**Hand-over after the visit to the cell builder**

They build small assembly cells and want them free of compressed air. They need a small electric gripper with three jaws that close together on one centre, with drive and control inside. With their sister firms we plan 500 a year. It is a middle-priced product: below the precision makes, but not a throwaway.

It picks round parts of up to 0.5 kg. Stroke is 10 mm on the gripped diameter, with 15 N and 40 mm/s at each jaw. They make their own fingers, up to 40 mm long and padded or shaped to the part. Pressing parts home puts up to 70 N on each jaw, down the axis. Grips taken from the same side must repeat within 0.05 mm.

Limits without fingers: 140 mm tall, inside a 100 mm circle about the gripping axis including the cable outlet, and 1.1 kg.

Their fixings are set:
- Front and back: four M3 threads, 38 mm across by 27 mm along the axis, centred 51 mm above the foot. A 3 mm dowel hole and a slot lie on the centre line, 38 mm apart.
- Foot: four M4 threads on 24 x 24 mm, a 6 mm locating hole in the middle, and 3 mm pin holes 12 mm either side.
- Each jaw: two M3 threads 12 mm apart along its travel, with a 3 mm dowel hole midway.

Supply is 24 V DC, 2 A at most. Control is Modbus RTU on RS485, plus two inputs and two outputs. Everything comes through one 6 mm eight-core cable at the side. Jaw position must be known at switch-on, without moving.

The cells stand indoors and dry; IP40 will do. They run two shifts with a grip every six seconds, and want no service more than once a quarter.

We have the usual machine shop, sheet work and assembly benches, and suppliers for castings, mouldings, profiles, gears, heat treatment, coatings, electronics and standard parts.

## Design

**What the jaws ask of the drive**

Ten millimetres on the diameter is 5 mm for each jaw, so at 40 mm/s a stroke takes an eighth of a second. The hard case is 15 N at the tip of a 40 mm finger. That force acts about 47 mm above the guides and tries to tip the jaw, and the drive must also overcome the guide friction that follows. The 70 N pressing load runs straight down and must not reach the drive.

My first thought is a screw with a wedge that pushes the jaws apart. It can hold a part without power, which I would like. But with a 2 mm lead and a 45 degree wedge, 40 mm/s means 1,200 rpm, where a small stepper on 24 V has lost much of its torque. It also takes 2.5 turns, so a sensor on the shaft can't tell the position at switch-on.

I choose a face cam directly on the motor shaft, with three spiral grooves that each move a jaw 5 mm in a quarter turn. That is 3.18 mm a radian, and 40 mm/s needs only 120 rpm. One shaft sensor then reads absolutely. A longer swing would give more force, but below the edge chamfers only 1.6 mm of steel is left between the end of each groove and the start of the next. At 110 degrees less than half a millimetre would be left.

**Guides, and the torque they cost**

Ball rails would run more easily, but three sets add cost to a middle-priced gripper. I try plain guides first: steel ribs in hard-anodised grooves. The three sliders meet near the centre and the head ends 40 mm out, which leaves room for 24.6 mm of full-width rib. With greased guides (friction 0.1), the force F at each follower is 15 + 0.2 x (15 x 46.75 + 4.45F) / 24.6, or about 21.5 N. Three of those need 3 x 21.5 x 3.18 = 205 N mm. I allow 0.25 N m to cover side forces and the followers.

The motor gives 0.3 N m rated and 0.34 N m peak, so plain guides are enough. Run dry at a friction of 0.3, the same sum asks for 0.34 N m before side forces, and the grip falls short. Grease is therefore a condition of the rating, and each groove has a grease pocket beside the rib.

The sliders are 420 stainless, milled, with ribs induction-hardened and ground. The head is 6061-T6, with all three guides milled in one clamping. After coating there is 0.03 mm of play on each side of a rib, and sliders and head are matched as a set.

Each slider carries a bought needle-bearing cam follower with a 5 mm roller. If one jaw meets the part first, it takes the whole peak torque: 340 / 3.18 = 107 N along the jaw, or 113 N square to the groove where it is steepest. The follower bears 335 N. The motor's own two bearings carry the cam; I estimate 160 N at most on the front one, about a quarter of its static rating.

The cam is 16MnCr5, case-hardened, 38 mm across. Its groove ends are the hard stops, 0.3 mm beyond the working travel. The motor shaft is ordered 15 ±0.1 mm long, because the cam stops on its end and so takes its height from it.

**A motor between the customer's threads**

A 42 mm stepper would be shorter. But the side threads are 38 mm apart and would lie in front of it, so the body would have to grow some 10 mm deeper. A 35 mm stepper, 52 mm long, sits between them. The body comes out at 56 x 43 x 95 mm, with a 36 mm bay for the motor and a wire duct on each side.

Milled from solid, about 60% of the block would become chips, through a 95 mm deep opening. The section is constant, so I use a hollow 6063 extrusion, sawn and machined. Fifty metres a year covers it.

A 5 mm base plate closes the top. The motor hangs under it on its 22 mm pilot, and the head sits on it. Two 3 mm dowels pressed into the body pass through the plate into the head, which ties the gripping axis to the mounting holes. Both stand at the back, so the head fits one way only. The six head screws enter from below, outside the body, so the head comes off without opening the body.

Under the jaws a 1 mm stainless cover closes the greased cam chamber. Its slots let the rollers through and keep the sliders in the head when that is removed. The foot is a 5 mm plate in a close recess, threaded for the customer's M4 screws. A polyester film inside it closes the through holes.

**Sensing and wires**

A 6 mm magnet in a brass holder on the rear shaft faces a 14-bit sensor across 1 mm. A quarter turn gives 4,096 counts over 5 mm, about 0.001 mm each. The sensor sits on the driver board. The interface board below it takes the supply, RS485 and the digital lines.

The cable enters through an M12 gland below both boards. Its eight cores lie in a loop over the foot and end in a plug that enters the interface board from below. The motor leads loop in the opposite duct. Both boards therefore come out at the bottom without loosening the gland. No wire moves in use.

**Putting it together**

1. The motor goes under the plate. The cam drops on the shaft and is locked by two set screws from the side, one on the shaft's flat.
2. Magnet, standoffs and boards follow from below.
3. The body slides up over the stack, and four screws hold the plate to it.
4. Gland, cable and foot come next.
5. The head is built apart: cover, greased sliders from the lobe ends, then followers through the cover's slots.
6. With cam and sliders at their open ends, the head is lowered. The dowels guide it for about 2 mm before the followers enter the grooves.

For greasing, the closed jaws leave 7 mm of groove open at each lobe's end.

**Against the brief**

- Stroke: met, 10 mm on the diameter.
- Force: met by calculation, 15 N a jaw with 40 mm fingers and greased guides, for about 0.25 of the 0.3 N m. There is no force sensor; force is set by motor current and must be mapped on each gripper.
- Speed: 40 mm/s needs 120 rpm; to be tested under load.
- Payload: to be tested with the customer's fingers. 0.5 kg needs a friction of 4.9 / 45 = 0.11 just to hang at rest. Padded or shaped fingers give that; oily bare metal has no margin.
- Pressing load: met. Even with the jaw open and the 70 N taken right at the gripping centre, the inner end of the ribs' lands sees only about 11 N/mm², and the 1.2 mm groove lip under it about 30 in bending. 6061-T6 yields at some 240, which leaves room for the play to crowd the load onto the end. The follower hangs 0.6 mm clear of the groove's floor, so the load doesn't reach the cam.
- Repeatability: to be tested. Guide play lets a 40 mm fingertip rock 0.11 mm, but the grip takes it up the same way each time.
- Size: met, 122.7 mm tall (limit 140) and inside a 90 mm circle with the gland (limit 100).
- Mass: met, about 0.9 kg of the 1.1 kg allowed.
- Fixings: met on front, back, foot and jaws. The threads lie on 38 x 27 mm centred 51 mm up, on 24 x 24 mm, and 12 mm apart, with their locating holes as asked.
- Supply: I estimate 8 W at rated torque; the 2 A peak and the temperature of a long hold are to be tested.
- Control: to be tested. The interface board has the RS485 port, two inputs and two outputs. Modbus RTU needs firmware, which isn't shown yet and must be ready for that test. With all eight cores used, none is left for a separate return, so the digital lines are not isolated.
- Position at switch-on: met. The cam turns about 101 degrees from stop to stop, and the sensor reads a full turn absolutely.
- IP40: to be tested. The slots have no wipers, but the openings into the cam chamber are small: about 0.2 mm past a slider's tail at the working open end, and 0.3 mm round the cover's edge, under the sliders.
- Service: to be tested. I expect to regrease every million grips; a quarter at this duty is about 620,000.
- Cost: not costed. Parts and assembly must be priced at 500 a year before release.

One weakness lies outside the targets. The cam doesn't lock itself and there is no brake, so the grip relaxes when power fails. The cell must set its part down before it cuts the supply, but a power failure gives no warning, and a part of up to 0.5 kg can then fall on someone. The gripper is therefore not released for a cell until guards there keep people out from under the part. They are part of the cell, and its builder fits them. The instructions packed with each gripper warn that the part can fall when power fails, and make the guards a condition of use.

design.py (build123d, millimetres) builds the pieces and their assembly, and ends with product, the parts list, where each made piece names the folder of its shop programs. Its other words: bodies: what moves as one, the first standing still; joins: how the copies of a body hold; joints: a tree, each at 0 in the pose drawn; couples: gears, screws, belts and cables; cables: drawn only; order: each copy with the way it comes from, and how far; show: about six seconds of the product at work; yearly: how many are made in a year; spec: the ratings, loads, sizes and flows of such a product; drives: what moves each axis; tools: tool points with their payload.

FILE: design.py
"""Three-jaw centric electric gripper: a stepper turns a face cam, whose three spiral grooves move three sliders."""

import math

from build123d import *


# Ratings
STROKE = 10  # on the gripped diameter
JAW_TRAVEL = STROKE / 2
JAW_SPEED, JAW_FORCE = 40, 15  # mm/s and N, each jaw
RATED_TORQUE, PEAK_TORQUE = 0.3, 0.34  # N m at the cam, with 1.6 and 1.8 A phase amplitude
JAW_ANGLES = (60, 180, 300)

# Threads, holes and edges
PITCH = {2.5: 0.45, 3: 0.5, 4: 0.7, 12: 1.5}
CLEARANCE = {2.5: 2.9, 3: 3.4}
CAP_HEAD = {2.5: (4.5, 2), 3: (5.5, 2.5)}  # ISO 4762: head diameter, key
DRILL_POINT = 118
DRILL_PAST = 3  # pitches of drilled hole under a blind thread
REAM_PAST = 0.6  # drilled hole under a blind reamed one
SCREW, SMALL_SCREW = 3, 2.5
SCREW_L, COVER_SCREW_L, BOARD_SCREW_L, SET_SCREW_L = 8, 4, 5, 5
SCREW_THREAD = 7.5
CBORE_D, CBORE_DEPTH, MOTOR_CBORE_DEPTH = 6, 3.2, 0.9
DOWEL_D, DOWEL_L, DOWEL_DRILL = 3, 16, 2.8
PRESS, SEAT_PLAY, SLIP = 0.02, 0.02, 0.03  # on the diameter
LEAD_IN, EDGE = 0.5, 0.3

# Body
BODY_W, BODY_D, BODY_H, BODY_CHAMFER = 56, 43, 95, 2
BAY, BAY_CORNER, BAY_R = 36, 4, 1  # motor bay
DUCT_SPAN, DUCT_W = 46, 20  # wire ducts beside the bay
TIE_HOLES = (44, 28)  # screws of base plate and bottom cover
DOWEL_SPAN, DOWEL_Y = 36, 18  # dowels through body, base plate and head; both at the back, so that these fit one way only
DOWEL_SEAT = 6  # in the body
SIDE_HOLES, SIDE_Z = (38, 27), 51
SIDE_THREAD, SIDE_SLOT_L, LOCATING_DEPTH = 4.5, 4, 3.2
GLAND_THREAD, GLAND_Z = 12, 17.5

# Bottom cover and insulator
BOTTOM_W, BOTTOM_D, BOTTOM_T, BOTTOM_R, BOTTOM_PLAY = 52, 39, 5, 4.5, 0.03  # the milled recess centres and clocks the cover
FOOT_THREAD, FOOT_HOLES, FOOT_PILOT_D, FOOT_DOWEL_R = 4, 24, 6, 12  # end mounting face
FILM, FILM_CORNER, FILM_T = 34, 4, 0.3

# Base plate
PLATE_T, PLATE_FLANK, PLATE_END, PLATE_R, PLATE_PLAY = 5, 29, 37.8, 4.5, 0.2
HEAD_SCREW_R, HEAD_SCREW_SPAN = 33.5, 11

# Guide head
HEAD_H, BAND_H = 25, 15.5
LOBE_END, LOBE_W, LOBE_CHAMFER = 40, 35, 2
FLANK_R, VALLEY_R = 120, 5
RIM_GAP = 0.1  # the head bears on the plate, clear of the body
RECESS_DEPTH = PLATE_T - RIM_GAP
DOWEL_SOCKET = DOWEL_L - DOWEL_SEAT - PLATE_T + 0.5
CHAMBER_D, CHAMBER_DEPTH = 45, 12.5
WING_RECESS = 0.6
SLOT_ROOM = 0.15  # each side, at faces that don't guide
COVER_D, COVER_T, COVER_PLAY, COVER_SEAT = 39, 1, 0.3, 18.4  # centre cover
COVER_SLOT_W, SLOT_BREAK = 5.6, 0.2  # the guide slots break into the cover's seat
SLOT_DEPTH = HEAD_H - COVER_SEAT + SLOT_BREAK
COVER_SCREW_R, COVER_CBORE_D, COVER_CBORE_DEPTH = 16.5, 5.5, 3.5
COVER_COLLAR_D, COVER_COLLAR_H, COLLAR_HOLE_D = SMALL_SCREW + COVER_T, 0.9, 3.7  # the cover's tapped collars centre it
HARD_COAT = 0.025  # half of it grows from each face
POCKET_R, POCKET_D, POCKET_DEPTH = 22, 12, 0.8  # grease pockets, between the ribs' loaded ends

# Slider, about its follower pin
JAW_W, JAW_H = 15, 9
RIB_SPAN, RIB_H, RIB_CHAMFER = 17.5, 2.5, 0.2
RIB_TIP, RIB_TAPER = 0.5, 25  # lead-in at both ends: how far its tip stands out, and its angle
RIB_Z, WING_Z = 1, 6
GUIDE_PLAY = 0.03  # each side, in the coated groove; sliders and head are matched as a set
GUIDE_W, GUIDE_H = RIB_SPAN + HARD_COAT, RIB_H + HARD_COAT  # the grooves before their coat
WING_SPAN, WING_TOP = 21, 8
PAD_FROM, PAD_TO = 5, 24
NOSE, NOSE_ANGLE, NOSE_LAND, TAIL_H = 8, 120, 1, 5.2  # the tail carries the follower and closes the cover's slot
SHANK_SEAT = 2.7  # reamed, under the follower's thread
FINGER_HOLES, FINGER_THREAD, FINGER_DOWEL_DEPTH = 12, 4, 3.5
JAW_LIFT = 0.2  # above the centre cover

# Cam and followers
CAM_SWING, FOLLOWER_OPEN, OVERTRAVEL = 90, 14, 0.3
CAM_RISE = JAW_TRAVEL / CAM_SWING  # mm a degree
CAM_D, CAM_T, CAM_GAP = 38, 5, 0.4
GROOVE_W, GROOVE_DEPTH, GROOVE_ARCS, ROOT_R = 5.1, 3.5, 4, 0.5
HUB_D, HUB_GAP, CAM_VENT_D = 15, 1, 3.5
SET_SCREW_Z, SET_SCREW_ANGLES = 5.5, (0, 90)
ROLLER_D, ROLLER_H, ROLLER_EDGE, RACE_D = 5, 3, 0.15, 3.5  # cam follower CFS2.5
PIN_D, PIN_L, PIN_THREAD, PIN_KEY = 2.5, 5, 2.5, 0.9  # its stud
FLANGE_D, SHOULDER_H, FLANGE_H = 4.5, 0.7, 0.8  # its side plate and head

# Stepper, NEMA 14
MOTOR, MOTOR_L, MOTOR_CORNER, STACK_CORNER, BELL_L = 35, 52, 4, 5, 9
MOTOR_HOLES, MOTOR_THREAD, REAR_THREAD, PILOT_D, PILOT_H = 26, 4.5, 6, 22, 2
SHAFT_D, SHAFT_FRONT, SHAFT_REAR, FLAT_DEPTH, FLAT_L = 5, 15, 4, 0.5, 10
ROTOR_D, AIR_GAP, SHAFT_PLAY = 19, 0.2, 0.06
LEAD_EXIT_Z, LEAD_PITCH = 8, 1.3  # above the rear face
LOOP_H, LOOP_R, LEAD_BEND_R = 25, 6, 4  # service loop in the duct

# Encoder
MAGNET_D, MAGNET_H = 6, 2.5
HOLDER_D, HOLDER_SOCKET, HOLDER_WEB, HOLDER_VENT_D = 8, 3.5, 0.8, 2
HOLDER_H = HOLDER_SOCKET + HOLDER_WEB + MAGNET_H
SENSOR = (3.9, 4.9, 1.7)  # SOIC-8

# Boards and connectors
BOARD, BOARD_CORNER, BOARD_T, BOARD_HOLE_D, BOARD_R = 34.5, 3.5, 1.6, 2.7, 1
TAB_END, TAB_W = 22.25, 18.5
LONG_STANDOFF, SHORT_STANDOFF, STANDOFF_AF, STUD_L = 10, 6, 4, 5
WAY = 2  # pitch of JST PH and of the stacking pair
PH_END, PH_WALL, PH_FLANGE, PH_KEY, PH_PIN, PH_PLAY = 1.95, 0.5, 2, 1, 0.5, 0.05  # JST PH
PH_T, PH_L, PH_PINS_X = 4.5, 6, 0.55  # top entry: thickness, length, and the pins off its middle toward the key
MOTOR_WAYS, SUPPLY_WAYS, STACK_WAYS = 4, 8, 7
MOTOR_SOCKET_X, SUPPLY_SOCKET_X, STACK_Y = -19.9, -8.4, 13.2
HEADER_H, HEADER_PIN_L, CONTACT_GAP = 1.5, 3.5, 0.46
CABLE_D, CORE_D, CORE_CIRCLE_R = 6, 1.1, 1.9
CORE_LOOP_Z, CORE_BEND_R = 6.5, 5  # service loop over the bottom cover

# Cable gland, M12 x 1.5
GLAND_AF, GLAND_HEX_H, GLAND_L, GLAND_MOUTH_D = 15, 2.5, 16.5, 7
NUT_Z, NUT_HEX_H, NUT_D, DOME_H, DOME_TIP_D = 6, 4, 14.5, 3.5, 9
GLAND_STUD_L, GLAND_NECK_L, GLAND_BORE, SEAL_Z, SEAL_L = 5, 11, 9, 6, 8.5

# Heights in the product
PLATE_TOP = BODY_H + PLATE_T
HEAD_Z = BODY_H + RIM_GAP
COVER_Z = HEAD_Z + COVER_SEAT - COVER_T
JAW_SEAT = COVER_SEAT + JAW_LIFT
JAW_Z = HEAD_Z + JAW_SEAT
RIB_TOP = RIB_Z + RIB_H - GUIDE_PLAY
ROLLER_Z = JAW_Z - SHOULDER_H - ROLLER_H / 2
MOTOR_Z = BODY_H
CAM_Z = MOTOR_Z + PILOT_H + HUB_GAP
CAM_H = COVER_Z - CAM_GAP - CAM_Z
CAM_SOCKET = MOTOR_Z + SHAFT_FRONT - CAM_Z
MOTOR_REAR = MOTOR_Z - MOTOR_L
HOLDER_Z = MOTOR_REAR - SHAFT_REAR + HOLDER_SOCKET - HOLDER_H
DRIVER_Z = MOTOR_REAR - LONG_STANDOFF - BOARD_T
INTERFACE_Z = DRIVER_Z - SHORT_STANDOFF - BOARD_T

UP, DOWN = (Align.CENTER, Align.CENTER, Align.MIN), (Align.CENTER, Align.CENTER, Align.MAX)


def turned(x, y, angle):
    """The point x, y turned about the axis."""
    c, s = math.cos(math.radians(angle)), math.sin(math.radians(angle))
    return x * c - y * s, x * s + y * c


def corners(w, d):
    return [(-w / 2, -d / 2), (w / 2, -d / 2), (w / 2, d / 2), (-w / 2, d / 2)]


def point_h(d):
    """The height of a drill's point."""
    return d / 2 / math.tan(math.radians(DRILL_POINT / 2))


def tap_drill(size):
    return size - PITCH[size]


def drilled_depth(size, thread):
    return thread + DRILL_PAST * PITCH[size]


HEAD_SCREWS = [turned(HEAD_SCREW_R, side * HEAD_SCREW_SPAN / 2, a) for a in JAW_ANGLES for side in (-1, 1)]
DOWELS = [(side * DOWEL_SPAN / 2, DOWEL_Y) for side in (-1, 1)]
COVER_SCREWS = [turned(-COVER_SCREW_R, 0, a) for a in JAW_ANGLES]
TIE_SCREWS = corners(*TIE_HOLES)
MOTOR_SCREWS = corners(MOTOR_HOLES, MOTOR_HOLES)
FOOT_DOWELS = [(-FOOT_DOWEL_R, 0), (FOOT_DOWEL_R, 0)]
POCKET_Y = GUIDE_W / 2 + POCKET_DEPTH - POCKET_D / 2


class Bore(BasePartObject):
    """A round hole into the face, along the wall's (diameter, depth) points."""

    def __init__(self, *wall):
        points = [(d / 2, 0, -depth) for d, depth in wall]
        axis = [(0, 0, points[-1][2])] * (points[-1][0] > 0) + [(0, 0, 0)]
        super().__init__(Solid.revolve(Face(Wire.make_polygon(points + axis)), 360, Axis.Z), mode=Mode.SUBTRACT)


def tapped_hole(size, thread):
    core, depth = tap_drill(size), drilled_depth(size, thread)
    Bore((size, 0), (size, thread), (core, thread), (core, depth), (0, depth + point_h(core)))


def seat(d, depth, lead=EDGE):
    """A flat-bottomed or through bore with its lead-in."""
    Bore((d + 2 * lead, 0), (d, lead), (d, depth))


def reamed_hole(d, depth):
    drilled = depth + REAM_PAST
    Bore((d + 2 * EDGE, 0), (d, EDGE), (d, depth), (DOWEL_DRILL, depth), (DOWEL_DRILL, drilled), (0, drilled + point_h(DOWEL_DRILL)))


def counterbored_hole(size, length, d=CBORE_D, depth=CBORE_DEPTH):
    Bore((d, 0), (d, depth), (CLEARANCE[size], depth), (CLEARANCE[size], length))


def top(z):
    return Plane.XY.offset(z)


def underside(z):
    return Plane((0, 0, z), x_dir=(1, 0, 0), z_dir=(0, 0, -1))


def holes_in(plane, points):
    """Places on a level face, given by their x and y."""
    return Locations(*[Plane((x, y, plane.origin.Z), x_dir=plane.x_dir, z_dir=plane.z_dir) for x, y in points])


def level_face(part, z):
    return part.faces().filter_by(Plane.XY).filter_by_position(Axis.Z, z - 0.001, z + 0.001).sort_by(SortBy.AREA)[-1]


def octagon(size, corner):
    with BuildSketch() as outline:
        Rectangle(size, size)
        chamfer(outline.vertices(), corner)
    return outline.sketch


def body_outline():
    with BuildSketch() as outline:
        Rectangle(BODY_W, BODY_D)
        chamfer(outline.vertices(), BODY_CHAMFER)
    return outline.sketch


def bay_outline():
    with BuildSketch() as outline:
        add(octagon(BAY, BAY_CORNER))
        Rectangle(DUCT_SPAN, DUCT_W)
        fillet(outline.vertices(), BAY_R)
    return outline.sketch


def bottom_outline(less=0):
    with BuildSketch() as outline:
        RectangleRounded(BOTTOM_W - 2 * less, BOTTOM_D - 2 * less, BOTTOM_R - less)
    return outline.sketch


def plate_outline(more=0):
    """A triangle with its corners cut off under the lobes."""
    with BuildSketch() as outline:
        RegularPolygon(PLATE_FLANK + more, 3, major_radius=False, rotation=JAW_ANGLES[0])
        RegularPolygon(PLATE_END + more, 3, major_radius=False, mode=Mode.INTERSECT)
        fillet(outline.vertices(), PLATE_R + more)
    return outline.sketch


def lobe_end(angle):
    half, side = LOBE_W / 2, LOBE_END - LOBE_CHAMFER
    return [turned(*p, angle) for p in ((side, -half), (LOBE_END, LOBE_CHAMFER - half), (LOBE_END, half - LOBE_CHAMFER), (side, half))]


def band_outline():
    with BuildSketch() as outline:
        with BuildLine():
            for angle in JAW_ANGLES:
                Polyline(*lobe_end(angle))
                RadiusArc(lobe_end(angle)[-1], lobe_end(angle + 120)[0], FLANK_R)
        make_face()
    return outline.sketch


def lobes_outline():
    valley = LOBE_W / 2 / math.sin(math.radians(60))
    with BuildSketch() as outline:
        Polygon(*[p for angle in JAW_ANGLES for p in (*lobe_end(angle), turned(valley, 0, angle + 60))], align=None)
        fillet(outline.vertices().sort_by_distance((0, 0, 0))[:3], VALLEY_R)
    return outline.sketch


def nose_x(y):
    """Where the slider's nose is so far from its middle."""
    return (y - NOSE_LAND / 2) / math.tan(math.radians(NOSE_ANGLE / 2)) - NOSE


def rib_edge(y, wider=0):
    """One rib from above: from y along its inner lead-in, its side, and its outer lead-in back to y."""
    half, tip, slope = RIB_SPAN / 2 - GUIDE_PLAY + wider, JAW_W / 2 + RIB_TIP, math.tan(math.radians(RIB_TAPER))
    return [(nose_x(tip) + (v - tip) / slope, v) for v in (y, half)] + [(PAD_TO - (v - tip) / slope, v) for v in (half, y)]


def slider_outline(wider=0):
    """The slider's foot from above, over its ribs."""
    side = [(-NOSE, NOSE_LAND / 2), *rib_edge(JAW_W / 2 + RIB_TIP, wider)]
    with BuildSketch() as outline:
        Polygon(*[(x, -y) for x, y in side], *side[::-1], align=None)
    return outline.sketch


def groove_point(turn, aside=0):
    """Where the follower on +x lies in the cam after a turn toward closed; aside is square to the spiral, outward."""
    r = FOLLOWER_OPEN - CAM_RISE * turn
    pressure = math.atan(math.degrees(CAM_RISE) / r)
    return turned(r + aside * math.cos(pressure), -aside * math.sin(pressure), -turn)


def groove_outline(width=GROOVE_W):
    """One Archimedean groove in arcs; its round ends are the hard stops."""
    first, last = -OVERTRAVEL / CAM_RISE, CAM_SWING + OVERTRAVEL / CAM_RISE
    turns = [first + (last - first) * k / (2 * GROOVE_ARCS) for k in range(2 * GROOVE_ARCS + 1)]
    outer, inner = ([groove_point(t, side * width / 2) for t in turns] for side in (1, -1))
    with BuildSketch() as outline:
        with BuildLine():
            for flank in (outer, inner):
                for k in range(0, 2 * GROOVE_ARCS, 2):
                    ThreePointArc(*flank[k:k + 3])
            SagittaArc(inner[0], outer[0], width / 2)
            SagittaArc(outer[-1], inner[-1], width / 2)
        make_face()
    return outline.sketch


def cover_slots():
    """The rollers pass through them, and keep the sliders in the head when that is taken off."""
    with BuildSketch() as slots:
        with PolarLocations(FOLLOWER_OPEN - JAW_TRAVEL / 2, 3, JAW_ANGLES[0]):
            SlotCenterToCenter(JAW_TRAVEL + 2 * OVERTRAVEL, COVER_SLOT_W)
    return slots.sketch


def board_outline():
    """The bay's shape, with a tab into the motor leads' duct; it passes the gland on its way out."""
    with BuildSketch() as outline:
        add(octagon(BOARD, BOARD_CORNER))
        with Locations((-TAB_END / 2, 0)):
            Rectangle(TAB_END, TAB_W)
        fillet(outline.vertices(), BOARD_R)
    return outline.sketch


def make_body():
    with BuildPart() as body:
        extrude(body_outline(), BODY_H)
        extrude(bay_outline(), BODY_H, mode=Mode.SUBTRACT)
        extrude(bottom_outline(), BOTTOM_T, mode=Mode.SUBTRACT)
        chamfer(level_face(body, 0).inner_wires()[0].edges(), EDGE)
        for end in (top(BODY_H), underside(BOTTOM_T)):
            with holes_in(end, TIE_SCREWS):
                tapped_hole(SCREW, SCREW_THREAD)
        with holes_in(top(BODY_H), DOWELS):
            reamed_hole(DOWEL_D - PRESS, DOWEL_SEAT)
        for side in (-1, 1):  # the back face repeats the front
            face = Plane((0, side * BODY_D / 2, SIDE_Z), x_dir=(-side, 0, 0), z_dir=(0, side, 0))
            with Locations(face):
                with GridLocations(*SIDE_HOLES, 2, 2):
                    tapped_hole(SCREW, SIDE_THREAD)
                with Locations((-SIDE_HOLES[0] / 2, 0)):
                    seat(DOWEL_D, LOCATING_DEPTH)
            with BuildSketch(face):
                with Locations((SIDE_HOLES[0] / 2, 0)):
                    SlotOverall(SIDE_SLOT_L, DOWEL_D)
            extrude(amount=-LOCATING_DEPTH, mode=Mode.SUBTRACT)
        with Locations(Plane((BODY_W / 2, 0, GLAND_Z), z_dir=(1, 0, 0))):
            Bore((GLAND_THREAD, 0), (GLAND_THREAD, (BODY_W - BAY) / 2))  # M12 x 1.5 gland thread
    return body.part


def make_bottom_cover():
    with BuildPart() as cover:
        extrude(bottom_outline(BOTTOM_PLAY), BOTTOM_T)
        chamfer(cover.edges().group_by(Axis.Z)[-1] + cover.edges().group_by(Axis.Z)[0], EDGE)
        with holes_in(underside(0), TIE_SCREWS):
            counterbored_hole(SCREW, BOTTOM_T)
        with GridLocations(FOOT_HOLES, FOOT_HOLES, 2, 2):
            Hole(FOOT_THREAD / 2)
        with Locations(underside(0)):
            seat(FOOT_PILOT_D, LOCATING_DEPTH)
        with holes_in(underside(0), FOOT_DOWELS):  # for the adapter's clocking pin
            seat(DOWEL_D, BOTTOM_T)
    return cover.part


def make_insulator():  # lies under the board and closes the mounting holes
    with BuildPart() as film:
        with BuildSketch():
            RectangleRounded(FILM, FILM, FILM_CORNER)
        extrude(amount=FILM_T)
    return film.part


def make_base_plate():
    with BuildPart() as plate:
        extrude(plate_outline(), PLATE_T)
        chamfer(plate.edges().group_by(Axis.Z)[-1] + plate.edges().group_by(Axis.Z)[0], LEAD_IN)
        with Locations(underside(0)):
            seat(PILOT_D + SLIP, PLATE_T, LEAD_IN)  # NEMA 14 pilot
        with holes_in(top(PLATE_T), MOTOR_SCREWS):
            counterbored_hole(SCREW, PLATE_T, depth=MOTOR_CBORE_DEPTH)
        with holes_in(top(PLATE_T), TIE_SCREWS):
            counterbored_hole(SCREW, PLATE_T)
        with holes_in(underside(0), HEAD_SCREWS):
            counterbored_hole(SCREW, PLATE_T)
        with holes_in(underside(0), DOWELS):
            seat(DOWEL_D + SLIP, PLATE_T)
    return plate.part


def make_guide_head():
    with BuildPart() as head:
        extrude(band_outline(), BAND_H)
        extrude(lobes_outline(), HEAD_H)
        chamfer(head.edges().group_by(Axis.Z)[-1], LEAD_IN)
        chamfer(head.edges().group_by(Axis.Z)[0], EDGE)
        # Room for base plate, cam and centre cover
        extrude(plate_outline(PLATE_PLAY), RECESS_DEPTH, mode=Mode.SUBTRACT)
        chamfer(level_face(head, 0).inner_wires()[0].edges(), EDGE)
        Cylinder(CHAMBER_D / 2, CHAMBER_DEPTH, align=UP, mode=Mode.SUBTRACT)
        with Locations(underside(CHAMBER_DEPTH)):
            seat(COVER_D + 2 * COVER_PLAY, COVER_SEAT - CHAMBER_DEPTH, EDGE)
        with holes_in(underside(RECESS_DEPTH), HEAD_SCREWS):
            tapped_hole(SCREW, SCREW_THREAD)
        with holes_in(underside(RECESS_DEPTH), DOWELS):
            reamed_hole(DOWEL_D + SLIP, DOWEL_SOCKET)
        # Three guide slots: neck, grooves for the ribs, recess for the wings
        for angle in JAW_ANGLES:
            with BuildSketch(Plane.YZ.rotated((0, 0, angle))):
                with Locations((0, HEAD_H)):
                    Rectangle(JAW_W + 2 * SLOT_ROOM, 2 * SLOT_DEPTH)
                    Rectangle(WING_SPAN + 2 * SLOT_ROOM, 2 * WING_RECESS)
                with Locations((0, JAW_SEAT + RIB_Z + RIB_H / 2)):
                    Rectangle(GUIDE_W, GUIDE_H)
            extrude(amount=LOBE_END, mode=Mode.SUBTRACT)
        with Locations(*[(*turned(POCKET_R, side * POCKET_Y, a), JAW_SEAT + RIB_Z + RIB_H / 2) for a in JAW_ANGLES for side in (-1, 1)]):
            Cylinder(POCKET_D / 2, GUIDE_H, mode=Mode.SUBTRACT)
        with holes_in(top(HEAD_H), COVER_SCREWS):
            counterbored_hole(SMALL_SCREW, HEAD_H - COVER_SEAT, COVER_CBORE_D, COVER_CBORE_DEPTH)
        with holes_in(underside(COVER_SEAT), COVER_SCREWS):
            seat(COLLAR_HOLE_D, COVER_COLLAR_H + LEAD_IN, LEAD_IN)
    return head.part


def make_centre_cover():  # closes the cam chamber under the slots
    with BuildPart() as cover:
        Cylinder(COVER_D / 2, COVER_T, align=UP)
        extrude(cover_slots(), COVER_T, mode=Mode.SUBTRACT)
        with Locations(*COVER_SCREWS):
            Cylinder(COVER_COLLAR_D / 2, COVER_T + COVER_COLLAR_H, align=UP)
            Hole(SMALL_SCREW / 2)
    return cover.part


def make_slider():
    pad = (PAD_FROM + PAD_TO) / 2
    with BuildPart() as slider:
        with BuildSketch(top(RIB_Z + GUIDE_PLAY)):
            side = rib_edge(JAW_W / 4)
            Polygon(*[(x, -y) for x, y in side], *side[::-1], align=None)
        extrude(amount=RIB_H - 2 * GUIDE_PLAY)
        chamfer(slider.edges().group_by(Axis.Z)[-1] + slider.edges().group_by(Axis.Z)[0], RIB_CHAMFER)
        with BuildSketch(Plane.YZ.offset(-NOSE)):
            Rectangle(JAW_W, TAIL_H, align=(Align.CENTER, Align.MIN))
        extrude(amount=NOSE + PAD_TO)
        with BuildSketch():
            half = WING_SPAN / 2
            Polygon((PAD_TO, -half), (PAD_TO, half), (nose_x(half), half), (-NOSE, NOSE_LAND / 2), (-NOSE, -NOSE_LAND / 2), (nose_x(half), -half), align=None)
        extrude(amount=TAIL_H, mode=Mode.INTERSECT)
        with BuildSketch(Plane.YZ.offset(PAD_FROM)):
            Rectangle(JAW_W, JAW_H, align=(Align.CENTER, Align.MIN))
            with Locations((0, WING_Z)):
                Rectangle(WING_SPAN, WING_TOP - WING_Z, align=(Align.CENTER, Align.MIN))
        extrude(amount=PAD_TO - PAD_FROM)
        chamfer(slider.edges().group_by(Axis.Z)[-1], EDGE)
        with Locations((pad - FINGER_HOLES / 2, 0, JAW_H), (pad + FINGER_HOLES / 2, 0, JAW_H)):
            tapped_hole(SCREW, FINGER_THREAD)
        with Locations((pad, 0, JAW_H)):
            reamed_hole(DOWEL_D, FINGER_DOWEL_DEPTH)
        with Locations(underside(0)):
            seat(PIN_D + SEAT_PLAY, SHANK_SEAT)  # shank of the CFS2.5 follower
            Bore((PIN_D, 0), (PIN_D, TAIL_H))  # its M2.5 thread
    return slider.part


def make_cam():  # the motor's shaft stops on the step in its bore
    disc, floor = CAM_H - CAM_T, CAM_H - GROOVE_DEPTH
    with BuildPart() as cam:
        Cylinder(HUB_D / 2, disc, align=UP)
        with Locations((0, 0, disc)):
            Cylinder(CAM_D / 2, CAM_T, align=UP)
        chamfer(level_face(cam, 0).edges() + level_face(cam, disc).outer_wire().edges() + level_face(cam, CAM_H).edges(), LEAD_IN)
        fillet(level_face(cam, disc).inner_wires()[0].edges(), ROOT_R)
        with BuildSketch(top(CAM_H)):
            with PolarLocations(0, 3, JAW_ANGLES[0]):
                add(groove_outline())
        extrude(amount=-GROOVE_DEPTH, mode=Mode.SUBTRACT)
        fillet(cam.edges().filter_by_position(Axis.Z, floor - 0.001, floor + 0.001), ROOT_R)
        chamfer([edge for mouth in level_face(cam, CAM_H).inner_wires() for edge in mouth.edges()], EDGE)
        with Locations(underside(0)):
            seat(SHAFT_D + SEAT_PLAY, CAM_SOCKET)
        Hole(CAM_VENT_D / 2)
        with Locations(*[Plane((0, 0, SET_SCREW_Z), z_dir=(*turned(1, 0, a), 0)) for a in SET_SCREW_ANGLES]):
            Cylinder(SCREW / 2, HUB_D / 2, align=UP, mode=Mode.SUBTRACT)
    return cam.part


def make_magnet_holder():
    with BuildPart() as holder:
        Cylinder(HOLDER_D / 2, HOLDER_H, align=UP)
        chamfer(holder.edges().filter_by(GeomType.CIRCLE), EDGE)
        with Locations(top(HOLDER_H)):
            seat(SHAFT_D + SLIP, HOLDER_SOCKET)
        with Locations(underside(0)):
            seat(MAGNET_D + SLIP, MAGNET_H)
        Hole(HOLDER_VENT_D / 2)
    return holder.part


def make_board():
    with BuildPart() as board:
        extrude(board_outline(), BOARD_T)
        with Locations(*MOTOR_SCREWS):
            Hole(BOARD_HOLE_D / 2)
    return board.part


def make_driver_board():
    return make_board()


def make_interface_board():
    return make_board()


# Bought parts

def make_motor_stator():  # NEMA 14 face at z = 0
    with BuildPart() as stator:
        extrude(octagon(MOTOR, STACK_CORNER), -MOTOR_L)
        for z in (0, BELL_L - MOTOR_L):
            with BuildSketch(top(z)):
                add(octagon(MOTOR, MOTOR_CORNER))
            extrude(amount=-BELL_L)
        Cylinder(PILOT_D / 2, PILOT_H, align=UP)
        chamfer(stator.edges().group_by(Axis.Z)[-1], EDGE)
        with Locations((0, 0, -MOTOR_L / 2)):
            Cylinder(ROTOR_D / 2 + AIR_GAP, MOTOR_L - 2 * BELL_L + SHAFT_PLAY, mode=Mode.SUBTRACT)
        Hole((SHAFT_D + SHAFT_PLAY) / 2)
        for face, size, depth in ((top(0), SCREW, MOTOR_THREAD), (underside(-MOTOR_L), SMALL_SCREW, REAR_THREAD)):
            with holes_in(face, MOTOR_SCREWS):
                Bore((size, 0), (size, depth))
    return stator.part


def make_motor_rotor():
    with BuildPart() as rotor:
        with Locations((0, 0, SHAFT_FRONT)):
            Cylinder(SHAFT_D / 2, SHAFT_FRONT + MOTOR_L + SHAFT_REAR, align=DOWN)
        chamfer(rotor.edges().filter_by(GeomType.CIRCLE), EDGE)
        with Locations((SHAFT_D - FLAT_DEPTH, 0, SHAFT_FRONT)):
            Box(SHAFT_D, SHAFT_D, FLAT_L, align=DOWN, mode=Mode.SUBTRACT)
        with Locations((0, 0, -MOTOR_L / 2)):
            Cylinder(ROTOR_D / 2, MOTOR_L - 2 * BELL_L)
    return rotor.part


def make_follower_pin():  # its shoulder at z = 0; side plate and head keep the roller on it
    head = -SHOULDER_H - ROLLER_H
    with BuildPart() as pin:
        Cylinder(PIN_D / 2, PIN_L, align=UP)
        Cylinder(FLANGE_D / 2, SHOULDER_H, align=DOWN)
        Cylinder(RACE_D / 2, -head, align=DOWN)
        with Locations((0, 0, head)):
            Cylinder(FLANGE_D / 2, FLANGE_H, align=DOWN)
        chamfer(pin.edges().group_by(Axis.Z)[-1] + pin.edges().group_by(Axis.Z)[0], EDGE)
        with BuildSketch(top(head - FLANGE_H)):
            RegularPolygon(PIN_KEY / 2, 6, major_radius=False)
        extrude(amount=1.5 * PIN_KEY, mode=Mode.SUBTRACT)
    return pin.part


def make_roller():  # the follower's outer ring with its needles
    with BuildPart() as roller:
        Cylinder(ROLLER_D / 2, ROLLER_H - SHAFT_PLAY)
        chamfer(roller.edges().filter_by(GeomType.CIRCLE), ROLLER_EDGE)
        Hole((RACE_D + SLIP) / 2)
    return roller.part


def make_pin(d, length):
    with BuildPart() as pin:
        Cylinder(d / 2, length, align=UP)
        chamfer(pin.edges().filter_by(GeomType.CIRCLE), EDGE)
    return pin.part


def make_cap_screw(size, length):
    head_d, key = CAP_HEAD[size]
    with BuildPart() as screw:
        Cylinder(head_d / 2, size, align=UP)
        Cylinder(size / 2, length, align=DOWN)
        chamfer(screw.edges().group_by(Axis.Z)[-1] + screw.edges().group_by(Axis.Z)[0], size / 10)
        with BuildSketch(top(size)):
            RegularPolygon(key / 2, 6, major_radius=False)
        extrude(amount=-0.55 * size, mode=Mode.SUBTRACT)
    return screw.part


def make_set_screw():
    with BuildPart() as screw:
        Cylinder(SCREW / 2, SET_SCREW_L, align=DOWN)
        chamfer(screw.edges().group_by(Axis.Z)[0], LEAD_IN)
        with BuildSketch():
            RegularPolygon(SCREW / 4, 6, major_radius=False)
        extrude(amount=-SCREW / 2, mode=Mode.SUBTRACT)
    return screw.part


def standoff_thread(length):
    return min(length - 1.5, STUD_L)


def make_standoff(length):  # hangs from z = 0 by its stud
    with BuildPart() as standoff:
        with BuildSketch():
            RegularPolygon(STANDOFF_AF / 2, 6, major_radius=False)
        extrude(amount=-length)
        Cylinder(SMALL_SCREW / 2, STUD_L, align=UP)
        chamfer(standoff.edges().group_by(Axis.Z)[-1], EDGE)
        with Locations(underside(-length)):
            Bore((SMALL_SCREW, 0), (SMALL_SCREW, standoff_thread(length)))
    return standoff.part


def hexagon_with_crown(z, height):
    """The gland's spanner flats, with their corners turned off."""
    with BuildPart() as flats:
        with Locations((0, 0, z)):
            Cylinder(GLAND_AF / math.sqrt(3), height, align=UP)
        chamfer(flats.edges().filter_by(GeomType.CIRCLE), LEAD_IN)
        with BuildSketch(top(z)):
            RegularPolygon(GLAND_AF / 2, 6, major_radius=False)
        extrude(amount=height, mode=Mode.INTERSECT)
    return flats.part


def make_gland_body():
    with BuildPart() as gland:
        with Locations((0, 0, -GLAND_STUD_L)):
            Cylinder(GLAND_THREAD / 2, GLAND_STUD_L + GLAND_NECK_L, align=UP)
        chamfer(gland.edges().group_by(Axis.Z)[0], LEAD_IN)
        add(hexagon_with_crown(0, GLAND_HEX_H))
        Hole(GLAND_MOUTH_D / 2)
        with Locations(top(GLAND_NECK_L)):
            Bore((GLAND_BORE, 0), (GLAND_BORE, GLAND_NECK_L - SEAL_Z))
    return gland.part


def make_gland_nut():
    with BuildPart() as nut:
        with BuildSketch(Plane.XZ):
            with BuildLine():
                wall = Polyline((DOME_TIP_D / 2, GLAND_L), (0, GLAND_L), (0, NUT_Z), (NUT_D / 2, NUT_Z), (NUT_D / 2, GLAND_L - DOME_H))
                TangentArc(wall @ 1, wall @ 0, tangent=(0, 1))
            make_face()
        revolve(axis=Axis.Z)
        add(hexagon_with_crown(NUT_Z, NUT_HEX_H))
        neck, seal = GLAND_NECK_L + 1 - NUT_Z, SEAL_Z + SEAL_L - NUT_Z
        with Locations(underside(NUT_Z)):
            Bore((GLAND_THREAD, 0), (GLAND_THREAD, neck), (GLAND_BORE, neck + 1), (GLAND_BORE, seal), (GLAND_MOUTH_D, seal), (GLAND_MOUTH_D, GLAND_L - NUT_Z))
    return nut.part


def make_gland_seal():
    with BuildPart() as seal:
        with Locations((0, 0, SEAL_Z)):
            Cylinder(GLAND_BORE / 2, SEAL_L, align=UP)
        Hole(CABLE_D / 2)
    return seal.part


def ph_width(ways):
    return (ways - 1) * WAY + 2 * PH_END


def make_ph_socket(ways):  # ways along y, mouth toward +z, keyed on -x
    with BuildPart() as socket:
        Box(PH_T, ph_width(ways), PH_L, align=UP)
        with Locations((0, 0, PH_FLANGE)):
            Box(PH_T - 2 * PH_WALL, ph_width(ways) - 2 * PH_WALL, PH_L, align=UP, mode=Mode.SUBTRACT)
            with Locations((-PH_T / 2, 0, 0)):
                Box(PH_T, (ways - 2) * WAY, PH_L, align=UP, mode=Mode.SUBTRACT)
            with Locations((-PH_PINS_X, 0, 0)), GridLocations(0, WAY, 1, ways):
                Box(PH_PIN, PH_PIN, HEADER_PIN_L, align=UP)
    return socket.part


def make_ph_plug(ways):  # as it sits in its socket
    with BuildPart() as plug:
        with Locations((0, 0, PH_FLANGE)):
            Box(PH_T - 2 * (PH_WALL + PH_PLAY), ph_width(ways) - 2 * (PH_WALL + PH_PLAY), PH_L, align=UP)
            chamfer(plug.edges().group_by(Axis.Z)[0], EDGE)
            with Locations(((PH_KEY - PH_T) / 2, 0, 0)):
                Box(PH_KEY, (ways - 2) * WAY - 2 * PH_PLAY, PH_L, align=UP)
            with Locations((-PH_PINS_X, 0, 0)), GridLocations(0, WAY, 1, ways):
                Box(CONTACT_GAP, PH_PIN, HEADER_PIN_L + PH_WALL, align=UP, mode=Mode.SUBTRACT)
        with Locations((0, 0, PH_L + PH_FLANGE)):
            Box(PH_T - 2 * PH_PLAY, ph_width(ways), PH_KEY, align=DOWN)
    return plug.part


def make_stack_header():  # hangs from z = 0
    with BuildPart() as header:
        Box(STACK_WAYS * WAY, 2 * WAY, HEADER_H, align=DOWN)
        with GridLocations(WAY, WAY, STACK_WAYS, 2):
            Box(PH_PIN, PH_PIN, HEADER_H + HEADER_PIN_L, align=DOWN)
    return header.part


def make_stack_socket():
    height = SHORT_STANDOFF - HEADER_H - PH_PLAY
    with BuildPart() as socket:
        Box(STACK_WAYS * WAY, 2 * WAY, height, align=UP)
        with Locations((0, 0, height)):
            with GridLocations(WAY, WAY, STACK_WAYS, 2):
                Box(CONTACT_GAP, PH_PIN, HEADER_PIN_L + EDGE, align=DOWN, mode=Mode.SUBTRACT)
    return socket.part


def make_angle_sensor():
    with BuildPart() as sensor:
        Box(*SENSOR, align=UP)
        chamfer(sensor.edges().group_by(Axis.Z)[-1], EDGE)
    return sensor.part

if __name__ == "__main__":
    screw = make_cap_screw(SCREW, SCREW_L)
    cover_screw, board_screw = make_cap_screw(SMALL_SCREW, COVER_SCREW_L), make_cap_screw(SMALL_SCREW, BOARD_SCREW_L)
    slider, roller, set_screw = make_slider(), make_roller(), make_set_screw()
    pin, dowel = make_follower_pin(), make_pin(DOWEL_D, DOWEL_L)
    long_standoff, short_standoff = make_standoff(LONG_STANDOFF), make_standoff(SHORT_STANDOFF)
    followers = [Rot(0, 0, a) * Pos(FOLLOWER_OPEN, 0, 0) for a in JAW_ANGLES]
    set_screw_tips = (SHAFT_D / 2 - FLAT_DEPTH, SHAFT_D / 2)
    flip = Rot(180, 0, 0)
    gland = Pos(BODY_W / 2, 0, GLAND_Z) * Rot(0, 90, 0)
    motor_port = Pos(MOTOR_SOCKET_X, 0, DRIVER_Z + BOARD_T) * Rot(0, 0, 180)
    supply_port = Pos(SUPPLY_SOCKET_X, 0, INTERFACE_Z) * flip
    assembly = Compound(children=[
        Pos(0, 0, 0) * make_body(),  # Body-1
        Pos(0, 0, 0) * make_bottom_cover(),  # Bottom cover-1
        Pos(0, 0, BOTTOM_T) * make_insulator(),  # Insulator-1
        Pos(0, 0, BODY_H) * make_base_plate(),  # Base plate-1
        Pos(0, 0, HEAD_Z) * make_guide_head(),  # Guide head-1
        Pos(0, 0, COVER_Z) * make_centre_cover(),  # Centre cover-1
        *[place * Pos(0, 0, JAW_Z) * slider for place in followers],  # Slider
        *[place * Pos(0, 0, JAW_Z) * pin for place in followers],  # Follower pin
        *[place * Pos(0, 0, ROLLER_Z) * roller for place in followers],  # Roller
        Pos(0, 0, CAM_Z) * make_cam(),  # Cam-1
        *[Rot(0, 0, a) * Pos(tip + SET_SCREW_L, 0, CAM_Z + SET_SCREW_Z) * Rot(0, 90, 0) * set_screw for a, tip in zip(SET_SCREW_ANGLES, set_screw_tips)],  # Set screw
        Pos(0, 0, MOTOR_Z) * make_motor_stator(),  # Motor stator-1
        Pos(0, 0, MOTOR_Z) * make_motor_rotor(),  # Motor rotor-1
        Pos(0, 0, HOLDER_Z) * make_magnet_holder(),  # Magnet holder-1
        Pos(0, 0, HOLDER_Z) * make_pin(MAGNET_D, MAGNET_H),  # Magnet-1
        Pos(0, 0, DRIVER_Z) * make_driver_board(),  # Driver board-1
        Pos(0, 0, DRIVER_Z + BOARD_T) * make_angle_sensor(),  # Angle sensor-1
        motor_port * make_ph_socket(MOTOR_WAYS),  # Motor socket-1
        motor_port * make_ph_plug(MOTOR_WAYS),  # Motor plug-1
        Pos(0, STACK_Y, DRIVER_Z) * make_stack_header(),  # Stack header-1
        Pos(0, 0, INTERFACE_Z) * make_interface_board(),  # Interface board-1
        Pos(0, STACK_Y, INTERFACE_Z + BOARD_T) * make_stack_socket(),  # Stack socket-1
        supply_port * make_ph_socket(SUPPLY_WAYS),  # Supply socket-1
        supply_port * make_ph_plug(SUPPLY_WAYS),  # Supply plug-1
        gland * make_gland_body(),  # Gland body-1
        gland * make_gland_nut(),  # Gland nut-1
        gland * make_gland_seal(),  # Gland seal-1
        *[Pos(x, y, MOTOR_REAR) * long_standoff for x, y in MOTOR_SCREWS],  # Long standoff
        *[Pos(x, y, DRIVER_Z) * short_standoff for x, y in MOTOR_SCREWS],  # Short standoff
        *[Pos(x, y, INTERFACE_Z) * flip * board_screw for x, y in MOTOR_SCREWS],  # Board screw
        *[Pos(x, y, BODY_H - DOWEL_SEAT) * dowel for x, y in DOWELS],  # Dowel
        *[Pos(x, y, PLATE_TOP - MOTOR_CBORE_DEPTH) * screw for x, y in MOTOR_SCREWS],  # Motor screw
        *[Pos(x, y, PLATE_TOP - CBORE_DEPTH) * screw for x, y in TIE_SCREWS],  # Plate screw
        *[Pos(x, y, BODY_H + CBORE_DEPTH) * flip * screw for x, y in HEAD_SCREWS],  # Head screw
        *[Pos(x, y, CBORE_DEPTH) * flip * screw for x, y in TIE_SCREWS],  # Bottom screw
        *[Pos(x, y, HEAD_Z + HEAD_H - COVER_CBORE_DEPTH) * cover_screw for x, y in COVER_SCREWS],  # Cover screw
    ])


def copies(name, count):
    return [f"{name}-{k + 1}" for k in range(count)]


def thread(male, d, start, end):
    return {"male": male, "d": d, "pitch": PITCH[d], "from": list(start), "to": list(end)}


def standoff(length):
    return {"bought": f"hex standoff M2.5 x {length}, male-female", "material": "brass", "finish": "brass",
            "threads": [thread(True, SMALL_SCREW, (0, 0, 0), (0, 0, STUD_L)), thread(False, SMALL_SCREW, (0, 0, -length), (0, 0, standoff_thread(length) - length))]}


def motor_lead(k, colour):
    """Up the duct and down again: the loop lets the driver board out at the bottom, still plugged in."""
    way = (MOTOR_WAYS - 1) / 2 - k
    x, z, r = -MOTOR / 2 - LEAD_BEND_R, MOTOR_REAR + LEAD_EXIT_Z, LOOP_R + way * LEAD_PITCH
    return {"d": CORE_D, "finish": f"{colour} plastic", "through": [
        ["frame", [-MOTOR / 2, -way * LEAD_PITCH, z], [-1, 0, 0]],
        ["frame", [x, -way * LEAD_PITCH, z + LEAD_BEND_R], [0, 0, 1]],
        ["frame", [x, -r, z + LOOP_H], [0, 0, 1]],
        ["frame", [x, 0, z + LOOP_H + r], [0, 1, 0]],
        ["frame", [x, r, z + LOOP_H], [0, 0, -1]],
        ["frame", [x, r, z + LEAD_BEND_R], [0, 0, -1]],
        ["frame", [MOTOR_SOCKET_X, way * WAY, DRIVER_Z + BOARD_T + PH_L + PH_FLANGE], [0, 0, -1]]]}


def supply_core(k, colour):
    """Down to the cover and up into the plug: the loop lets the plug come out at the bottom, with the gland tight."""
    way = (SUPPLY_WAYS - 1) / 2 - k
    y, z = turned(CORE_CIRCLE_R, 0, (-1) ** k * (k + 0.5) * 180 / SUPPLY_WAYS)
    return {"d": CORE_D, "finish": f"{colour} plastic", "through": [
        ["frame", [JACKET_END, y, GLAND_Z + z], [-1, 0, 0]],
        ["frame", [JACKET_END - 2 * CORE_BEND_R, way * LEAD_PITCH, (GLAND_Z + CORE_LOOP_Z) / 2], [-1, 0, -1]],
        ["frame", [JACKET_END - 4 * CORE_BEND_R, way * WAY, CORE_LOOP_Z], [-1, 0, 0]],
        ["frame", [SUPPLY_SOCKET_X + CORE_BEND_R, way * WAY, CORE_LOOP_Z], [-1, 0, 0]],
        ["frame", [SUPPLY_SOCKET_X, way * WAY, CORE_LOOP_Z + CORE_BEND_R], [0, 0, 1]],
        ["frame", [SUPPLY_SOCKET_X, way * WAY, INTERFACE_Z - PH_L - PH_FLANGE], [0, 0, 1]]]}


JACKET_END = BODY_W / 2 - GLAND_STUD_L - 1
STEPPER = "hybrid stepper motor NEMA 14, 35 x 52, double shaft (front end 15 +-0.1) in two 625 ball races, tapped at both ends, 1.8 deg, 0.4 N m, 1.5 A a phase, for 24 V drive"
FOLLOWER = "miniature cam follower CFS2.5, caged needle bearing 5 x 3 on a stud M2.5, hardened and ground, greased, 335 N static"
CABLE_GLAND = "cable gland M12 x 1.5, nickel-plated brass, for 3 to 6.5 mm cable"
ABOVE, BELOW = [0, 0, 1], [0, 0, -1]
JAWS = [(f"jaw {k + 1}", k + 1, [*turned(1, 0, a), 0]) for k, a in enumerate(JAW_ANGLES)]

product = {
    "name": "Three-jaw electric gripper, 10 mm stroke",
    "yearly": 500,
    "pieces": {
        "Body": {"folder": "body", "material": "aluminium 6063-T6", "finish": "aluminium"},  # clear anodised, like the bottom cover
        "Bottom cover": {"folder": "bottom_cover", "material": "aluminium 6061-T6", "finish": "aluminium"},
        "Insulator": {"folder": "insulator", "material": "PET", "finish": "white plastic"},
        "Base plate": {"folder": "base_plate", "material": "aluminium 6061-T6", "finish": "#74767a anodised aluminium"},
        "Guide head": {"folder": "guide_head", "material": "aluminium 6061-T6", "finish": "#74767a anodised aluminium"},
        "Centre cover": {"folder": "centre_cover", "material": "stainless steel 304", "finish": "stainless steel"},
        "Slider": {"folder": "slider", "material": "stainless steel 420", "finish": "stainless steel"},
        "Cam": {"folder": "cam", "material": "case-hardening steel 16MnCr5", "finish": "blackened steel"},
        "Magnet holder": {"folder": "magnet_holder", "material": "brass C360", "finish": "brass"},
        "Driver board": {"folder": "driver_board", "material": "FR4", "finish": "green plastic"},
        "Interface board": {"folder": "interface_board", "material": "FR4", "finish": "green plastic"},
        "Motor stator": {"bought": STEPPER, "material": "steel", "finish": "blackened steel", "grams": 225,
                         "threads": [thread(False, SCREW, (x, y, 0), (x, y, -MOTOR_THREAD)) for x, y in MOTOR_SCREWS]
                         + [thread(False, SMALL_SCREW, (x, y, -MOTOR_L), (x, y, REAR_THREAD - MOTOR_L)) for x, y in MOTOR_SCREWS]},
        "Motor rotor": {"bought": STEPPER, "material": "steel", "finish": "steel", "grams": 75},
        "Follower pin": {"bought": FOLLOWER, "material": "bearing steel 100Cr6", "finish": "steel",
                         "threads": [thread(True, PIN_D, (0, 0, PIN_L - PIN_THREAD), (0, 0, PIN_L))]},
        "Roller": {"bought": FOLLOWER, "material": "bearing steel 100Cr6", "finish": "steel"},
        "Dowel": {"bought": f"ISO2338 {DOWEL_D}x{DOWEL_L}"},
        "Magnet": {"bought": "neodymium encoder magnet 6 x 2.5, diametric", "material": "neodymium", "finish": "nickel", "grams": 0.5},
        "Angle sensor": {"bought": "magnetic angle sensor MT6701CT, 14 bit, 3.3 V, SOIC-8", "material": "epoxy", "finish": "black plastic", "grams": 0.1},
        "Motor socket": {"bought": "socket JST B4B-PH-K, 2 A", "material": "PA6", "finish": "white plastic", "grams": 0.3},
        "Motor plug": {"bought": "plug JST PHR-4 with crimp contacts, 2 A", "material": "PA6", "finish": "white plastic", "grams": 0.3},
        "Supply socket": {"bought": "socket JST B8B-PH-K, 2 A", "material": "PA6", "finish": "white plastic", "grams": 0.6},
        "Supply plug": {"bought": "plug JST PHR-8 with crimp contacts, 2 A", "material": "PA6", "finish": "white plastic", "grams": 0.6},
        "Stack header": {"bought": "pin header 2 x 7, 2.0 mm pitch, 2 A a pin", "material": "PA6", "finish": "black plastic", "grams": 0.4},
        "Stack socket": {"bought": "pin socket 2 x 7, 2.0 mm pitch, 2 A a pin", "material": "PA6", "finish": "black plastic", "grams": 0.5},
        "Gland body": {"bought": CABLE_GLAND, "material": "brass", "finish": "nickel", "grams": 9,
                       "threads": [thread(True, GLAND_THREAD, (0, 0, 0), (0, 0, -GLAND_STUD_L))]},
        "Gland nut": {"bought": CABLE_GLAND, "material": "brass", "finish": "nickel", "grams": 6},
        "Gland seal": {"bought": CABLE_GLAND, "material": "rubber NBR", "finish": "black rubber", "grams": 0.4},
        "Long standoff": standoff(LONG_STANDOFF),
        "Short standoff": standoff(SHORT_STANDOFF),
        "Set screw": {"bought": f"ISO4026 M3x{SET_SCREW_L}"},  # these, the other screws, the followers and the standoffs go in with threadlocker, which no join lists
        "Motor screw": {"bought": f"ISO4762 M3x{SCREW_L}"},
        "Plate screw": {"bought": f"ISO4762 M3x{SCREW_L}"},
        "Head screw": {"bought": f"ISO4762 M3x{SCREW_L}"},
        "Bottom screw": {"bought": f"ISO4762 M3x{SCREW_L}"},
        "Cover screw": {"bought": f"ISO4762 M2.5x{COVER_SCREW_L}"},
        "Board screw": {"bought": f"ISO4762 M2.5x{BOARD_SCREW_L}"},
    },
    "bodies": {
        "frame": ["Body-1"],
        "cam": ["Cam-1", "Motor rotor-1", "Magnet holder-1", "Magnet-1", *copies("Set screw", 2)],
        **{jaw: [f"Slider-{k}", f"Follower pin-{k}"] for jaw, k, way in JAWS},
        **{f"roller {k}": [f"Roller-{k}"] for jaw, k, way in JAWS},
    },
    "joins": [
        *[[name, "Body-1", "press"] for name in copies("Dowel", 2)],
        ["Magnet holder-1", "Motor rotor-1", "glue"],
        ["Magnet-1", "Magnet holder-1", "glue"],
        ["Insulator-1", "Bottom cover-1", "glue"],
        *[[name, "Driver board-1", "solder"] for name in ("Angle sensor-1", "Motor socket-1", "Stack header-1")],
        *[[name, "Interface board-1", "solder"] for name in ("Supply socket-1", "Stack socket-1")],
        ["Motor plug-1", "Motor socket-1", "press"],
        ["Supply plug-1", "Supply socket-1", "press"],
    ],
    "joints": [
        # The motor's two bearings alone carry the cam. The three followers' forces cancel; one jaw that meets a part
        #   first loads the front bearing with 160 N at most, a quarter of its static rating.
        {"name": "cam", "type": "hinge", "on": "frame", "moves": "cam", "at": [0, 0, MOTOR_Z], "axis": ABOVE, "range": [0, CAM_SWING]},
        *[{"name": jaw, "type": "slide", "on": "frame", "moves": jaw, "at": [*turned(FOLLOWER_OPEN + PAD_TO / 2, 0, JAW_ANGLES[k - 1]), JAW_Z + RIB_Z + RIB_H / 2],
           "axis": [-v for v in way], "range": [0, JAW_TRAVEL]} for jaw, k, way in JAWS],
        *[{"name": f"roller {k}", "type": "hinge", "on": jaw, "moves": f"roller {k}", "at": [*turned(FOLLOWER_OPEN, 0, JAW_ANGLES[k - 1]), ROLLER_Z],
           "axis": ABOVE} for jaw, k, way in JAWS],
    ],
    "couples": [{"follows": jaw, "drive": "cam", "ratio": CAM_RISE, "between": [f"Roller-{k}", "Cam-1"]} for jaw, k, way in JAWS],
    "drives": [{"joint": "cam", "by": ["Motor stator-1", "Motor rotor-1"], "rated": RATED_TORQUE, "peak": PEAK_TORQUE, "speed": JAW_SPEED / CAM_RISE, "brake": False}],
    "tools": [{"on": "Guide head-1", "at": [0, 0, JAW_Z + JAW_H + 20], "payload_kg": 0.5}],
    # 24 V DC, 2 A peak, from the cell's supply: cores 1 and 2 of the cable, supply plug, 2 A fuse and polarity diode on the interface
    #   board, two pairs of stacking pins, driver board. The cell's stop circuit cuts this rail, and with it the drive.
    # 3.3 V, 0.1 A, step-down converter on the interface board: RS485 transceiver (cores 3 and 4), which bears 70 V on the bus and has a surge diode a line.
    # 3.3 V, 60 mA, step-down converter on the driver board: microcontroller, angle sensor and the gates of the two outputs.
    # Inputs (cores 5, 6): 24 V, 2 mA, each through a divider and a clamp that bears swapped leads. Outputs (cores 7, 8): NPN, 0.1 A, each a low-side
    #   switch with its own current limit, clamp and heat cut-out. All are referred to the supply's return, and none is isolated.
    # Motor: two phases of 1.8 A amplitude at most (1.3 A rms), each from a DRV8874 bridge (6 A) that senses its own current, through the motor plug and four leads.
    # Encoder: the angle sensor lies on the driver board under the magnet and needs no cable. There is no brake and no fan:
    #   the cam doesn't lock itself, and the grip relaxes without power. A cell that must keep its part commands a hold, and sets the part down before it cuts the rail.
    # The supply cable goes on to the controller, and is drawn only as far as the gland's mouth
    "cables": [
        {"d": CABLE_D, "finish": "black rubber", "through": [["frame", [BODY_W / 2 + SEAL_Z + SEAL_L, 0, GLAND_Z], [-1, 0, 0]], ["frame", [JACKET_END, 0, GLAND_Z], [-1, 0, 0]]]},
        *[supply_core(k, colour) for k, colour in enumerate(("red", "black", "green", "yellow", "white", "brown", "grey", "blue"))],
        *[motor_lead(k, colour) for k, colour in enumerate(("black", "green", "red", "blue"))],
    ],
    "order": [
        {"put": ["Base plate-1"]},
        {"put": ["Motor stator-1", "Motor rotor-1"], "from": BELOW, "travel": 25},
        {"put": copies("Motor screw", 4), "from": ABOVE, "travel": 15},
        {"put": ["Cam-1"], "from": ABOVE, "travel": 20},
        *[{"put": [f"Set screw-{k + 1}"], "from": [*turned(1, 0, a), 0], "travel": 40} for k, a in enumerate(SET_SCREW_ANGLES)],
        {"put": ["Magnet holder-1"], "from": BELOW, "travel": 10},
        {"put": ["Magnet-1"], "from": BELOW, "travel": 10},
        {"put": copies("Long standoff", 4), "from": BELOW, "travel": 20},
        {"group": "driver", "steps": [
            {"put": ["Driver board-1"]},
            {"put": ["Angle sensor-1", "Motor socket-1"], "from": ABOVE, "travel": 10},
            {"put": ["Stack header-1"], "from": BELOW, "travel": 10}]},
        {"put": ["@driver"], "from": BELOW, "travel": 20},
        {"put": copies("Short standoff", 4), "from": BELOW, "travel": 15},
        {"put": ["Motor plug-1"], "path": [[0, 0, 6], [-20, 0, 0]]},
        {"group": "interface", "steps": [
            {"put": ["Interface board-1"]},
            {"put": ["Stack socket-1"], "from": ABOVE, "travel": 10},
            {"put": ["Supply socket-1"], "from": BELOW, "travel": 10}]},
        {"put": ["@interface"], "from": BELOW, "travel": 15},
        {"put": copies("Board screw", 4), "from": BELOW, "travel": 15},
        {"group": "body", "steps": [{"put": ["Body-1"]}, {"put": copies("Dowel", 2), "from": ABOVE, "travel": 10}]},
        {"put": ["@body"], "from": BELOW, "travel": 100},
        {"put": copies("Plate screw", 4), "from": ABOVE, "travel": 20},
        {"put": ["Gland body-1", "Gland seal-1", "Gland nut-1"], "from": [1, 0, 0], "travel": 20},
        # The cable comes with its plug on. Its free end is fed out through the gland from inside, and the nut is tightened last.
        {"put": ["Supply plug-1"], "from": BELOW, "travel": 25},
        {"group": "bottom", "steps": [{"put": ["Bottom cover-1"]}, {"put": ["Insulator-1"], "from": ABOVE, "travel": 5}]},
        {"put": ["@bottom"], "from": BELOW, "travel": 10},
        {"put": copies("Bottom screw", 4), "from": BELOW, "travel": 15},
        {"group": "head", "steps": [
            {"put": ["Guide head-1"]},
            {"put": ["Centre cover-1"], "from": BELOW, "travel": 25},
            {"put": copies("Cover screw", 3), "from": ABOVE, "travel": 12},
            # Guide grooves, their pockets and the cam's grooves take lithium grease, NLGI 2. The guides are greased again
            #   from the lobes' ends, with the jaws closed, every million grips.
            *[{"put": [f"Slider-{k}"], "from": way, "travel": 40} for jaw, k, way in JAWS],
            *[{"put": [f"Follower pin-{k}", f"Roller-{k}"], "from": BELOW, "travel": 25} for jaw, k, way in JAWS]]},
        # The sliders are drawn out to the ends of the cover's slots, and the cam is turned to its open end, where the motor's
        #   detent keeps it. The dowels then guide the head for 2 mm before the followers meet the grooves' chamfers.
        {"put": ["@head"], "from": ABOVE, "travel": 25},
        {"put": copies("Head screw", 6), "from": BELOW, "travel": 15},
    ],
    "show": [
        {"move": {"cam": CAM_SWING}, "seconds": 1.2},
        {"move": {"cam": 0}, "seconds": 1},
        {"move": {"cam": 0.6 * CAM_SWING}, "seconds": 0.8},
        {"move": {"cam": CAM_SWING}, "seconds": 1.8},
        {"move": {"cam": 0}, "seconds": 1.2},
    ],
    "spec": {
        "grams": 900, "volts": 24, "watts": 48, "ip": 40,  # watts: the supply's peak; the rated torque draws about 8
        "mates": [["Bottom cover-1", f"holes {FOOT_HOLES}"]],
        "work": [{"drive": "cam", "by": "motor", "out": jaw, "travel": JAW_TRAVEL, "newtons": JAW_FORCE, "rated": 1000 * RATED_TORQUE} for jaw, k, way in JAWS],
        "loads": [{"on": f"Slider-{k}", "newtons": 70, "way": BELOW} for jaw, k, way in JAWS],
    },
}
